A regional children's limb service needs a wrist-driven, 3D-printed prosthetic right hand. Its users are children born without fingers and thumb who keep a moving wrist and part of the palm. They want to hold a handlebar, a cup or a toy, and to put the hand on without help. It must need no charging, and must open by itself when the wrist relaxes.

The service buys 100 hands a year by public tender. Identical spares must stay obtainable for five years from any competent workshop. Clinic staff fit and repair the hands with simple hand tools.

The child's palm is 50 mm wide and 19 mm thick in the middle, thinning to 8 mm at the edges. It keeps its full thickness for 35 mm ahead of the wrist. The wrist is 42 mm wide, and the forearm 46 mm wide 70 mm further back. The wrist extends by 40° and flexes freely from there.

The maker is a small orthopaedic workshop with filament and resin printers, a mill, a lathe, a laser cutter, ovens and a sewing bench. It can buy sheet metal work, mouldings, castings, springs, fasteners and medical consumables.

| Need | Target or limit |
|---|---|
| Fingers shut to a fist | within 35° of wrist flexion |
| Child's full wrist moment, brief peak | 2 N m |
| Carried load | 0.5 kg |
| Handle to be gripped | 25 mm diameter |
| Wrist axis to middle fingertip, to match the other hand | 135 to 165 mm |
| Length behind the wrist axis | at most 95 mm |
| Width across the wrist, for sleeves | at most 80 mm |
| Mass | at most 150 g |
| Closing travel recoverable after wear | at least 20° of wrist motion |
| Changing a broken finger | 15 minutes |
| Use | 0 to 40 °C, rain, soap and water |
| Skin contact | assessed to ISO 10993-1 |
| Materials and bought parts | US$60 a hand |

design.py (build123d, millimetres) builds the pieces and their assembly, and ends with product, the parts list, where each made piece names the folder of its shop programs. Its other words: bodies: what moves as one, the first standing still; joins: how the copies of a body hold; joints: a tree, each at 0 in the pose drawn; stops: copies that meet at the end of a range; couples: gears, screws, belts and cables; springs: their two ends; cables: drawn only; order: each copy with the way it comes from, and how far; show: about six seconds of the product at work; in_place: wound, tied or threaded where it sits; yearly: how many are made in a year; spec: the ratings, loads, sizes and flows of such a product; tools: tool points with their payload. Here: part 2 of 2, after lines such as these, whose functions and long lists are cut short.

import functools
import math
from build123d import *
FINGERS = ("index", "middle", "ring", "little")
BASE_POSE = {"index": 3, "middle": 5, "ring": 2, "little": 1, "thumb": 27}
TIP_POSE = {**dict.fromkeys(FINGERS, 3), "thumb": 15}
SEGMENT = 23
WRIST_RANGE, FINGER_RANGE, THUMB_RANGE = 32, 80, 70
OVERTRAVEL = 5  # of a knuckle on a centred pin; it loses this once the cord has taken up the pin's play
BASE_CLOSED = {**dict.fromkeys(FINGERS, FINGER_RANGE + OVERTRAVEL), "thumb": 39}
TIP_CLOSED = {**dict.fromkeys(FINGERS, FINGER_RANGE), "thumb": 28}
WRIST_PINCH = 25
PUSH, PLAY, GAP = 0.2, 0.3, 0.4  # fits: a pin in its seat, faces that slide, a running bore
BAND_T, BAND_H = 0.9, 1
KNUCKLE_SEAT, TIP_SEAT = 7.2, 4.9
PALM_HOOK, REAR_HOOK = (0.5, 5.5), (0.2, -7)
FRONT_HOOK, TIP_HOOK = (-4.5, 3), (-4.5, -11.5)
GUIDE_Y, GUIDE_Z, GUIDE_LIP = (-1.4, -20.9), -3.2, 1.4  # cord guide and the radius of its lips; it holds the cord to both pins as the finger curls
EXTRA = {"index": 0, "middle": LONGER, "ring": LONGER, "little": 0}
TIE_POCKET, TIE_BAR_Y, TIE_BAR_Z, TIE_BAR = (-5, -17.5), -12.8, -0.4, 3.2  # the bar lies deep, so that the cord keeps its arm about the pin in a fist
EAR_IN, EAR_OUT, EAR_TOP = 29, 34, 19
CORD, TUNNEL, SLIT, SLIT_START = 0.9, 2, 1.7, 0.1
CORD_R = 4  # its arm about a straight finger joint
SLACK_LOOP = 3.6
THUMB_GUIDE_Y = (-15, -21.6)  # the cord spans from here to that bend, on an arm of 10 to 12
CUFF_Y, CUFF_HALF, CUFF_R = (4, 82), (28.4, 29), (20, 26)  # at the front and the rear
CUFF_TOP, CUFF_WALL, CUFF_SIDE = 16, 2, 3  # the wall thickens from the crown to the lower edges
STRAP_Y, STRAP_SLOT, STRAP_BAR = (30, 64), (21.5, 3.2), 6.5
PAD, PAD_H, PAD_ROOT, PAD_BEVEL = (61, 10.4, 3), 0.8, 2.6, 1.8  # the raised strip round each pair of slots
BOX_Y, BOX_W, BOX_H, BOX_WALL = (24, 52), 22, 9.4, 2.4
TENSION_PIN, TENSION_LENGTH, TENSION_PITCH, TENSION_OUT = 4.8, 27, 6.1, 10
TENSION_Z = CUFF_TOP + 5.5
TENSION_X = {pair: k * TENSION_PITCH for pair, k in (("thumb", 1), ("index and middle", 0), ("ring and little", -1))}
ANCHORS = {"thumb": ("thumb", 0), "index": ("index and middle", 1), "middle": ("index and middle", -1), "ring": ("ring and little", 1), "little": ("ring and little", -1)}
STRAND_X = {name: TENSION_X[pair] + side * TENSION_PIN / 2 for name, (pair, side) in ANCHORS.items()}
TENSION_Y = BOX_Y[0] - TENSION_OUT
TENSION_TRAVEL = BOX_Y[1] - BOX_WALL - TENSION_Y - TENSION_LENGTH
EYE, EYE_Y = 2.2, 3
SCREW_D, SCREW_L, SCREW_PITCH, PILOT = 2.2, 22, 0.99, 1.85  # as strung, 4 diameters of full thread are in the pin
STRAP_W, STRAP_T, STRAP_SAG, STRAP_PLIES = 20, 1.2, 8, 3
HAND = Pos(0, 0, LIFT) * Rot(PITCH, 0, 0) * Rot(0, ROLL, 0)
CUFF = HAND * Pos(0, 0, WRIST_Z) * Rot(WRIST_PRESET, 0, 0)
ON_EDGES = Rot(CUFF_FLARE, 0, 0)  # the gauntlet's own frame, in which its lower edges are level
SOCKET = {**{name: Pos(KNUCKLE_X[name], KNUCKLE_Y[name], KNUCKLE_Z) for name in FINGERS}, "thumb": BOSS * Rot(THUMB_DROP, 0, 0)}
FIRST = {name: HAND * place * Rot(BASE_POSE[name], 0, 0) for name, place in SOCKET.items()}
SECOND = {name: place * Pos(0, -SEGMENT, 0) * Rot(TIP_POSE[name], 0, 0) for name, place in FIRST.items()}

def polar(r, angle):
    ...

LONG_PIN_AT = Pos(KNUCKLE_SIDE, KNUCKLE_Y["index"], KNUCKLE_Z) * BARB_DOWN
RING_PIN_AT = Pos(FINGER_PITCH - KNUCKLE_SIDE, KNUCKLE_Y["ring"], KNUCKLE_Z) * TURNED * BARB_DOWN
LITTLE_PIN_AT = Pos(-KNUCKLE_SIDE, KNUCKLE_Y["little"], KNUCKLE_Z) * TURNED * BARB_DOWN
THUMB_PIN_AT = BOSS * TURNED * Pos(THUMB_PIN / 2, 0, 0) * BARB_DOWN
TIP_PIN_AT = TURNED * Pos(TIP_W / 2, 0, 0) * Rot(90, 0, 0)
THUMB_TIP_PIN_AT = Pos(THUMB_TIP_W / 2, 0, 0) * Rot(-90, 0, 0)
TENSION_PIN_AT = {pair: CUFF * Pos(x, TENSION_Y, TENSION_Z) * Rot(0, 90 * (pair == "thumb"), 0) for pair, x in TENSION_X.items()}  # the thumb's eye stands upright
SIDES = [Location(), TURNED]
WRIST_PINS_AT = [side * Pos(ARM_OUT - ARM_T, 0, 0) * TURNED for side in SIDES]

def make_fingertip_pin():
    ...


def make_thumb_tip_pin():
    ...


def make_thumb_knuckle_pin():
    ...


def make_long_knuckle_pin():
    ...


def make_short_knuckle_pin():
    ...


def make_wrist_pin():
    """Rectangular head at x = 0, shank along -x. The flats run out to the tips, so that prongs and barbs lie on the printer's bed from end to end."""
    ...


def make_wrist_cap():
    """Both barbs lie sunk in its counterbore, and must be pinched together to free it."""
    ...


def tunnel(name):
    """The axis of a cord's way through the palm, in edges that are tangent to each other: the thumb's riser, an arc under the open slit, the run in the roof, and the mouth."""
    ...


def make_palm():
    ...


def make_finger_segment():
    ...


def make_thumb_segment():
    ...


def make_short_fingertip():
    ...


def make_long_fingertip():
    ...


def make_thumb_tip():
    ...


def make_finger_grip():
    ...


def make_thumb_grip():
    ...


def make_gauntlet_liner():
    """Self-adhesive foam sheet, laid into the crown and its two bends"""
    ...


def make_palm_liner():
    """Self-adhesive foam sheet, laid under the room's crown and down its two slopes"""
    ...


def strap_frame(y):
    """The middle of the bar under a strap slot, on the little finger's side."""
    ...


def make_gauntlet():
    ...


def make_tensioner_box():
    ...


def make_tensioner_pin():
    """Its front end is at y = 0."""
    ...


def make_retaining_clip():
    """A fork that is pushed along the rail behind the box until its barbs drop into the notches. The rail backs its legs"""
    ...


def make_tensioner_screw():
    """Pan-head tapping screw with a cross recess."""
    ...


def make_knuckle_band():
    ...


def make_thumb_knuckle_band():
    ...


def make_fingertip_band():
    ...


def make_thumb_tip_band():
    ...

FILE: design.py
def make_strap():
    """Loop tape with a hook tab at each end, on the same face, so that either end grips when it is folded back. One is closed round the bar of a slot.
    The free 160 mm go under the forearm (60), round the other slot's bar (15) and back; they hang in three plies until the hand is put on"""
    width, height, span, ply = CUFF_SIDE + PAD_H + 0.4, STRAP_BAR + 0.1, 2 * CUFF_HALF[0] - 5, STRAP_T + 0.1
    with BuildPart() as strap:
        with BuildSketch(Plane.XZ):
            with Locations((span / 2 - STRAP_T / 2, -height / 2)):
                for inward in (k * ply for k in range(STRAP_PLIES)):
                    Ellipse(span / 2 - inward, STRAP_SAG - inward)
                    Ellipse(span / 2 - inward - STRAP_T, STRAP_SAG - inward - STRAP_T, mode=Mode.SUBTRACT)
                Rectangle(2 * span, span, align=(Align.CENTER, Align.MIN), mode=Mode.SUBTRACT)
            with Locations((span - STRAP_T - ply / 2, -height / 2)):
                Circle(ply)
            RectangleRounded(width + 2 * STRAP_T, height + 2 * STRAP_T, STRAP_T + 0.2)
            RectangleRounded(width, height, 0.2, mode=Mode.SUBTRACT)
        extrude(amount=STRAP_W / 2, both=True)
    return strap.part


if __name__ == "__main__":
    finger_segment, short_tip, long_tip = make_finger_segment(), make_short_fingertip(), make_long_fingertip()
    tip_pin, short_pin, wrist_pin, cap = make_fingertip_pin(), make_short_knuckle_pin(), make_wrist_pin(), make_wrist_cap()
    tension_pin, screw, strap = make_tensioner_pin(), make_tensioner_screw(), make_strap()
    finger_grip, knuckle_band, tip_band = make_finger_grip(), make_knuckle_band(), make_fingertip_band()
    assembly = Compound(children=[
        HAND * make_palm(),  # Palm-1
        CUFF * ON_EDGES.inverse() * make_gauntlet(),  # Gauntlet-1
        *[FIRST[name] * finger_segment for name in FINGERS],  # Finger segment
        FIRST["thumb"] * make_thumb_segment(),  # Thumb segment-1
        *[SECOND[name] * short_tip for name in FINGERS if not EXTRA[name]],  # Short fingertip
        *[SECOND[name] * long_tip for name in FINGERS if EXTRA[name]],  # Long fingertip
        SECOND["thumb"] * make_thumb_tip(),  # Thumb tip-1
        *[SECOND[name] * TIP_PIN_AT * tip_pin for name in FINGERS],  # Fingertip pin
        SECOND["thumb"] * THUMB_TIP_PIN_AT * make_thumb_tip_pin(),  # Thumb tip pin-1
        HAND * THUMB_PIN_AT * make_thumb_knuckle_pin(),  # Thumb knuckle pin-1
        HAND * LONG_PIN_AT * make_long_knuckle_pin(),  # Long knuckle pin-1
        *[HAND * place * short_pin for place in (RING_PIN_AT, LITTLE_PIN_AT)],  # Short knuckle pin
        *[CUFF * place * wrist_pin for place in WRIST_PINS_AT],  # Wrist pin
        *[CUFF * side * Pos(EAR_OUT + PLAY, 0, 0) * Rot(0, 90, 0) * cap for side in SIDES],  # Wrist cap
        CUFF * make_tensioner_box(),  # Tensioner box-1
        CUFF * make_retaining_clip(),  # Retaining clip-1
        *[place * tension_pin for place in TENSION_PIN_AT.values()],  # Tensioner pin
        *[CUFF * Pos(x, BOX_Y[1], TENSION_Z) * Rot(-90, 0, 0) * screw for x in TENSION_X.values()],  # Tensioner screw
        *[HAND * SOCKET[name] * Rot((BASE_POSE[name] - BASE_POSE["index"]) / 2, 0, 0) * knuckle_band for name in FINGERS],  # Knuckle band
        *[FIRST[name] * Pos(0, -SEGMENT, 0) * tip_band for name in FINGERS],  # Fingertip band
        HAND * SOCKET["thumb"] * make_thumb_knuckle_band(),  # Thumb knuckle band-1
        FIRST["thumb"] * Pos(0, -SEGMENT, 0) * make_thumb_tip_band(),  # Thumb tip band-1
        *[SECOND[name] * Pos(0, -EXTRA[name], 0) * finger_grip for name in FINGERS],  # Finger grip
        SECOND["thumb"] * make_thumb_grip(),  # Thumb grip-1
        HAND * make_palm_liner(),  # Palm liner-1
        CUFF * make_gauntlet_liner(),  # Gauntlet liner-1
        *[CUFF * strap_frame(y) * strap for y in STRAP_Y],  # Strap
    ])


def point(place, *local):
    return tuple((place * Pos(*local)).position)


def way(place, *local):
    return tuple((Vector(point(place, *local)) - place.position).normalized())


# The copies that make up each digit
DIGITS = {name: dict(segment=f"Finger segment-{k}", tip=tip_copy, pin=f"Fingertip pin-{k}", grip=f"Finger grip-{k}", base_band=f"Knuckle band-{k}", tip_band=f"Fingertip band-{k}",
                     range=FINGER_RANGE)
          for k, (name, tip_copy) in enumerate(zip(FINGERS, ("Short fingertip-1", "Long fingertip-1", "Long fingertip-2", "Short fingertip-2")), 1)}
DIGITS["thumb"] = dict(segment="Thumb segment-1", tip="Thumb tip-1", pin="Thumb tip pin-1", grip="Thumb grip-1", base_band="Thumb knuckle band-1", tip_band="Thumb tip band-1",
                       range=THUMB_RANGE)

bodies = {"palm": ["Palm-1"],
          "gauntlet": ["Gauntlet-1", "Tensioner box-1", "Retaining clip-1", "Gauntlet liner-1", *[f"{piece}-{k}" for piece in ("Wrist pin", "Wrist cap", "Strap") for k in (1, 2)]]}
joins = [*[[pin, "Palm-1", "snap"] for pin in ("Long knuckle pin-1", "Short knuckle pin-1", "Short knuckle pin-2", "Thumb knuckle pin-1")],
         *[[f"Wrist cap-{k}", f"Wrist pin-{k}", "snap"] for k in (1, 2)], ["Retaining clip-1", "Gauntlet-1", "snap"],
         *[[f"Strap-{k}", "Gauntlet-1", "tie"] for k in (1, 2)],  # closed on itself by its hooks, with no knot
         ["Palm liner-1", "Palm-1", "glue"], ["Gauntlet liner-1", "Gauntlet-1", "glue"]]
WRIST_OPEN = -BASE_POSE["little"] * WRIST_RANGE / (BASE_CLOSED["little"] - BASE_POSE["little"])
# The fingers' heels end the wrist's flexion through the taut cords. It can be bent further back on slack ones; the range is the working stroke
joints = [{"name": "wrist", "type": "hinge", "on": "palm", "moves": "gauntlet", "at": point(CUFF, 0, 0, 0), "axis": way(CUFF, -1, 0, 0), "range": [WRIST_OPEN, WRIST_RANGE], "holds_by": "hand", "lifted": True}]
stops = [{"joint": "wrist", "at": WRIST_RANGE, "between": [DIGITS["middle"]["tip"], DIGITS["middle"]["segment"]]}]
couples, springs, digit_groups = [], [], []
for name, digit in DIGITS.items():
    first, second = f"{name} segment", f"{name} tip"
    bodies[first], bodies[second] = [digit["segment"], digit["tip_band"]], [digit["tip"], digit["pin"], digit["grip"]]
    joins += [[digit["pin"], digit["tip"], "snap"], [digit["grip"], digit["tip"], "press"]]  # the grip is stretched on, and drawn at its stretched size
    hinges = ((f"{name} knuckle", "palm", first, FIRST[name], BASE_POSE[name], [digit["segment"], "Palm-1"], digit["base_band"], PALM_HOOK, REAR_HOOK, KNUCKLE_SEAT),
              (f"{name} tip joint", first, second, SECOND[name], TIP_POSE[name], [digit["tip"], digit["segment"]], digit["tip_band"], FRONT_HOOK, TIP_HOOK, TIP_SEAT))
    for (joint, on, moves, place, pose, pair, elastic, rear, front, seat), closed, over in zip(hinges, (BASE_CLOSED[name], TIP_CLOSED[name]), (OVERTRAVEL, 0)):
        ends = [-pose, digit["range"] + over - pose]
        joints.append({"name": joint, "type": "hinge", "on": on, "moves": moves, "at": point(place, 0, 0, 0), "axis": way(place, 1, 0, 0), "range": ends})
        stops += [{"joint": joint, "at": end, "between": pair} for end in ends]
        couples.append({"follows": joint, "drive": "wrist", "ratio": (closed - pose) / WRIST_RANGE, "cable": True})
        springs.append({"copy": elastic, "from": [on, point(place * Rot(-pose, 0, 0), 0, rear[1], seat + BAND_H / 2)], "to": [moves, point(place, 0, front[1], seat + BAND_H / 2)]})
    pin_at = SECOND[name] * (THUMB_TIP_PIN_AT if name == "thumb" else TIP_PIN_AT)
    digit_groups.append({"group": name, "steps": [{"put": [digit["segment"]]}, {"put": [digit["tip"]], "from": way(SECOND[name], 0, -1, 0), "travel": 20},
                                                  {"put": [digit["pin"]], "from": way(pin_at, 1, 0, 0), "travel": 20}, {"put": [digit["tip_band"]], "in_place": "opened"}]})
for k, (pair, x) in enumerate(TENSION_X.items(), 1):
    bodies[f"{pair} anchor"], bodies[f"{pair} screw"] = [f"Tensioner pin-{k}"], [f"Tensioner screw-{k}"]
    at = point(CUFF, x, BOX_Y[1], TENSION_Z)
    # The cord's pull keeps the screw's head on the box; pin and screw come out once they are unscrewed from each other, the pin with the wrist flexed
    shared = {"on": "gauntlet", "at": at, "axis": way(CUFF, 0, -1, 0), "comes_out": True}
    joints += [{"name": f"{pair} tension", "type": "slide", "moves": f"{pair} anchor", "range": [-TENSION_TRAVEL, TENSION_LENGTH - TENSION_OUT], "after": {"wrist": WRIST_RANGE}, **shared},
               {"name": f"{pair} setting", "type": "turn-slide", "moves": f"{pair} screw", "range": [-SCREW_L, 0], **shared}]
    couples.append({"follows": f"{pair} tension", "drive": f"{pair} setting.turn", "ratio": -SCREW_PITCH / 360, "between": [f"Tensioner pin-{k}", f"Tensioner screw-{k}"]})


def tendon(name):
    """A cord's way from its knot on a tip's bar, through the palm and over the wrist, to the nose of its tensioner pin."""
    first, second = f"{name} segment", f"{name} tip"
    knot, low = TIE_BAR / 2 + CORD / 2, GUIDE_Z - 0.5
    fall = math.degrees(math.asin((CORD_R + TIE_BAR_Z) / TIE_BAR_Y))
    to_tongue = (0, *polar(1, fall))
    stations = [(second, SECOND[name], (0, TIE_BAR_Y + knot, TIE_BAR_Z + polar(knot, fall)[1]), to_tongue),
                (second, SECOND[name], (0, *polar(CORD_R, fall - 90)), to_tongue),
                (first, FIRST[name], (0, GUIDE_Y[1], -CORD_R), (0, 1, 0.1))]
    *lead, arc, roof, mouth = tunnel(name)
    under_slit = [(arc @ t, arc % t) for t in (SLIT_START, 0.55, 1)]
    if name == "thumb":
        stations.append((first, FIRST[name], (0, THUMB_GUIDE_Y[0] - GUIDE_LIP / 2, low), (0, 1, -0.4)))
        under_slit[1:2] = [(arc @ 0.35, arc % 0.2), (arc @ 0.7 + (arc @ 0.7 - arc.arc_center).normalized() * SLACK_LOOP, arc % 0.85)]
    else:
        stations += [(first, FIRST[name], (0, GUIDE_Y[0] - GUIDE_LIP, low), (0, 1, -0.05)), (first, FIRST[name], (0, 0, -CORD_R), (0, 1, 0)),
                     ("palm", HAND * SOCKET[name], (0, *polar(CORD_R + 0.3, -25)), (0, 0.55, 1))]
    inside = [(edge @ t, edge % t) for edge in lead for t in (0.4, 0.9)] + under_slit + [(roof @ t, roof % t) for t in (0.25, 0.5, 0.75, 0.95)]
    stations += [("palm", HAND, tuple(at), tuple(along)) for at, along in inside]
    out, pin_end = Vector(point(CUFF.inverse() * HAND, *mouth @ 0.6)), Vector(STRAND_X[name], TENSION_Y - CORD / 2, TENSION_Z)
    run = (pin_end - out).normalized()
    stations += [("palm", CUFF, tuple(out), tuple(run)), ("gauntlet", CUFF, tuple(pin_end - run * 2), tuple(run)), (f"{ANCHORS[name][0]} anchor", CUFF, tuple(pin_end), (0, 1, 0))]
    return [[body, point(place, *at), way(place, *along)] for body, place, at, along in stations]


def eye(pair, tied=False):
    """The cord in a tensioner pin's eye. If it is tied, it goes there and back round the nose."""
    side, place = TENSION_PIN / 2, TENSION_PIN_AT[pair]
    stations = [((0, EYE_Y, 0), (-1, 0, 0))]
    if tied:
        stations = [((side - 0.6, -0.5, 0), (1, 0.5, 0)), ((side, 1.4, 0), (0, 1, 0)), *stations, ((-side, 0.8, 0), (0, -1, 0)), ((0, -CORD, 0), (1, 0, 0))]
    return [[f"{pair} anchor", point(place, *at), way(place, *along)] for at, along in stations]


def backward(stations):
    return [[body, at, tuple(-Vector(along))] for body, at, along in reversed(stations)]


def toward_mouths(pair):
    """The way in which its strands pull a tensioner pin."""
    spans = [Vector(along) for name, (pin, _) in ANCHORS.items() if pin == pair for body, _, along in tendon(name) if body == "gauntlet"]
    return tuple(-sum(spans, Vector()).normalized())


def pushed_in(copy, place, travel):
    return {"put": [copy], "from": way(place, 1, 0, 0), "travel": travel}


def digit_in(name):
    return {"put": [f"@{name}"], "from": way(FIRST[name], 0, -1, 0), "travel": 80}


PRINTED = ["Palm", "Gauntlet", "Finger segment", "Thumb segment", "Short fingertip", "Long fingertip", "Thumb tip", "Fingertip pin", "Thumb tip pin", "Thumb knuckle pin",
           "Long knuckle pin", "Short knuckle pin", "Wrist pin", "Wrist cap", "Tensioner box", "Tensioner pin", "Retaining clip"]
TEAL, GEL, ELASTIC = "#3ad6b4 plastic", "#c6d6c9 rubber", "#d8d8c4 rubber"
WRIST_MOMENT, CORD_PULL, KNUCKLE_MOMENT = 2, 25, 80
# Nothing evens out the three cords. The pull to be borne if only the thumb is blocked, and in each strand if only one pair of fingers is, N; that moment gives 100 and 50
THUMB_ALONE, PAIR_ALONE = 140, 57

product = {
    "name": "Wrist-driven printed prosthetic hand",
    "yearly": 100,
    "pieces": {
        **{piece: {"folder": piece.lower().replace(" ", "_"), "material": "PLA", "finish": TEAL} for piece in PRINTED},
        "Palm liner": {"folder": "palm_liner", "material": "foam", "finish": "white foam"},
        "Gauntlet liner": {"folder": "gauntlet_liner", "material": "foam", "finish": "white foam"},
        "Tensioner screw": {"bought": f"TAPPING {SCREW_D}x{SCREW_L}"},
        "Finger grip": {"bought": "gel fingertip grip, size 3", "material": "TPE", "finish": GEL},
        "Thumb grip": {"bought": "gel fingertip grip, size 5", "material": "TPE", "finish": GEL},
        # A knuckle's band holds the finger straight against its weight. A tip's is just so much stronger that the knuckle closes first.
        # Bands are rated at a span of 3 diameters. From straight to shut a knuckle's spans 2.2 to 3.9, and a tip's 3.4 to 4.9.
        "Knuckle band": {"bought": "latex-free dental elastic band 1/4 in, 4.5 oz", "material": "TPE", "finish": ELASTIC},
        "Fingertip band": {"bought": "latex-free dental elastic band 3/16 in, 6 oz", "material": "TPE", "finish": ELASTIC},
        # The thumb's bands suit its cord's arms of 11 and 4.2, so that both its joints bend together. Both are still stretched when it is straight.
        "Thumb knuckle band": {"bought": "latex-free dental elastic band 1/4 in, 8 oz", "material": "TPE", "finish": ELASTIC},
        "Thumb tip band": {"bought": "latex-free dental elastic band 5/16 in, 4 oz", "material": "TPE", "finish": ELASTIC},
        "Strap": {"bought": "hook-and-loop cinch strap 20 mm, loop face with a hook tab at each end of that face", "material": "fabric", "finish": "black fabric"},
    },
    "bodies": bodies,
    "joins": joins,
    "joints": joints,
    "stops": stops,
    "couples": couples,
    "springs": springs,
    # No motor, sensor or supply: the wearer's wrist drives all five digits through three cords.
    "cables": [{"d": CORD, "finish": "dark grey fabric", "through": stations} for stations in (
        tendon("thumb") + eye("thumb", tied=True),
        tendon("index") + eye("index and middle") + backward(tendon("middle")),
        tendon("ring") + eye("ring and little") + backward(tendon("little")))],
    "order": [
        {"put": ["Palm-1"]},
        {"put": ["Palm liner-1"], "path": [tuple(Vector(way(HAND, 0, 0, -1)) * 4), tuple(Vector(way(HAND, 0, 1, 0)) * 60)]},
        *digit_groups,
        digit_in("ring"), pushed_in("Short knuckle pin-1", HAND * RING_PIN_AT, 35),
        digit_in("little"), pushed_in("Short knuckle pin-2", HAND * LITTLE_PIN_AT, 20),
        digit_in("middle"), digit_in("index"), pushed_in("Long knuckle pin-1", HAND * LONG_PIN_AT, 35),
        digit_in("thumb"), pushed_in("Thumb knuckle pin-1", HAND * THUMB_PIN_AT, 25),
        {"put": [digit["base_band"] for digit in DIGITS.values()], "in_place": "opened"},
        {"group": "cuff", "steps": [
            {"put": ["Gauntlet-1"]},
            {"put": ["Tensioner box-1"], "from": way(CUFF, 0, 1, 0), "travel": 60},
            {"put": ["Retaining clip-1"], "from": way(CUFF, 0, 1, 0), "travel": 30},
            {"put": [f"Tensioner pin-{k}" for k in (1, 2, 3)], "from": way(CUFF, 0, -1, 0), "travel": 55},
            {"put": [f"Tensioner screw-{k}" for k in (1, 2, 3)], "from": way(CUFF, 0, 1, 0), "travel": 50},
            {"put": ["Gauntlet liner-1"], "from": way(CUFF, 0, 0, -1), "travel": 35}]},
        {"put": ["@cuff"], "from": way(CUFF, 0, 1, 0), "travel": 30},
        *[pushed_in(f"Wrist pin-{k}", CUFF * place, 18) for k, place in enumerate(WRIST_PINS_AT, 1)],
        *[pushed_in(f"Wrist cap-{k}", CUFF * side, 10) for k, side in enumerate(SIDES, 1)],
        # Here the cords are threaded, knotted and glued with the wrist at its preset, and the screws set their lengths; cords have no step of their own
        *[{"put": [digit["grip"]], "from": way(SECOND[name], 0, -1, -0.25), "travel": 45} for name, digit in DIGITS.items()],
        {"put": ["Strap-1", "Strap-2"], "in_place": "threaded"},
    ],
    "show": [{"move": {"wrist": WRIST_PINCH}, "seconds": 1.4}, {"move": {"wrist": 0}, "seconds": 1.4},
             {"move": {"wrist": WRIST_RANGE}, "seconds": 1.8}, {"move": {"wrist": 0}, "seconds": 1.4}],
    "tools": [{"on": "Palm-1", "at": point(HAND, 0, -55, 0), "payload_kg": 0.5}],
    "spec": {"grams": 120,
             "work": [{"drive": "wrist", "by": "hand", "out": "index knuckle", "travel": BASE_CLOSED["index"] - BASE_POSE["index"], "newtons": KNUCKLE_MOMENT}],
             "loads": [{"joint": "wrist", "newton_metres": WRIST_MOMENT},
                       *[{"on": f"Tensioner pin-{k}", "newtons": pull, "way": toward_mouths(pair), "at": point(TENSION_PIN_AT[pair], 0, EYE_Y, 0)}
                         for k, pair, pull in ((1, "thumb", THUMB_ALONE), (2, "index and middle", 2 * PAIR_ALONE))],
                       {"on": "Tensioner box-1", "newtons": 5 * CORD_PULL, "way": way(CUFF, 0, -1, 0), "at": point(CUFF, 0, BOX_Y[1], TENSION_Z)}]},
}
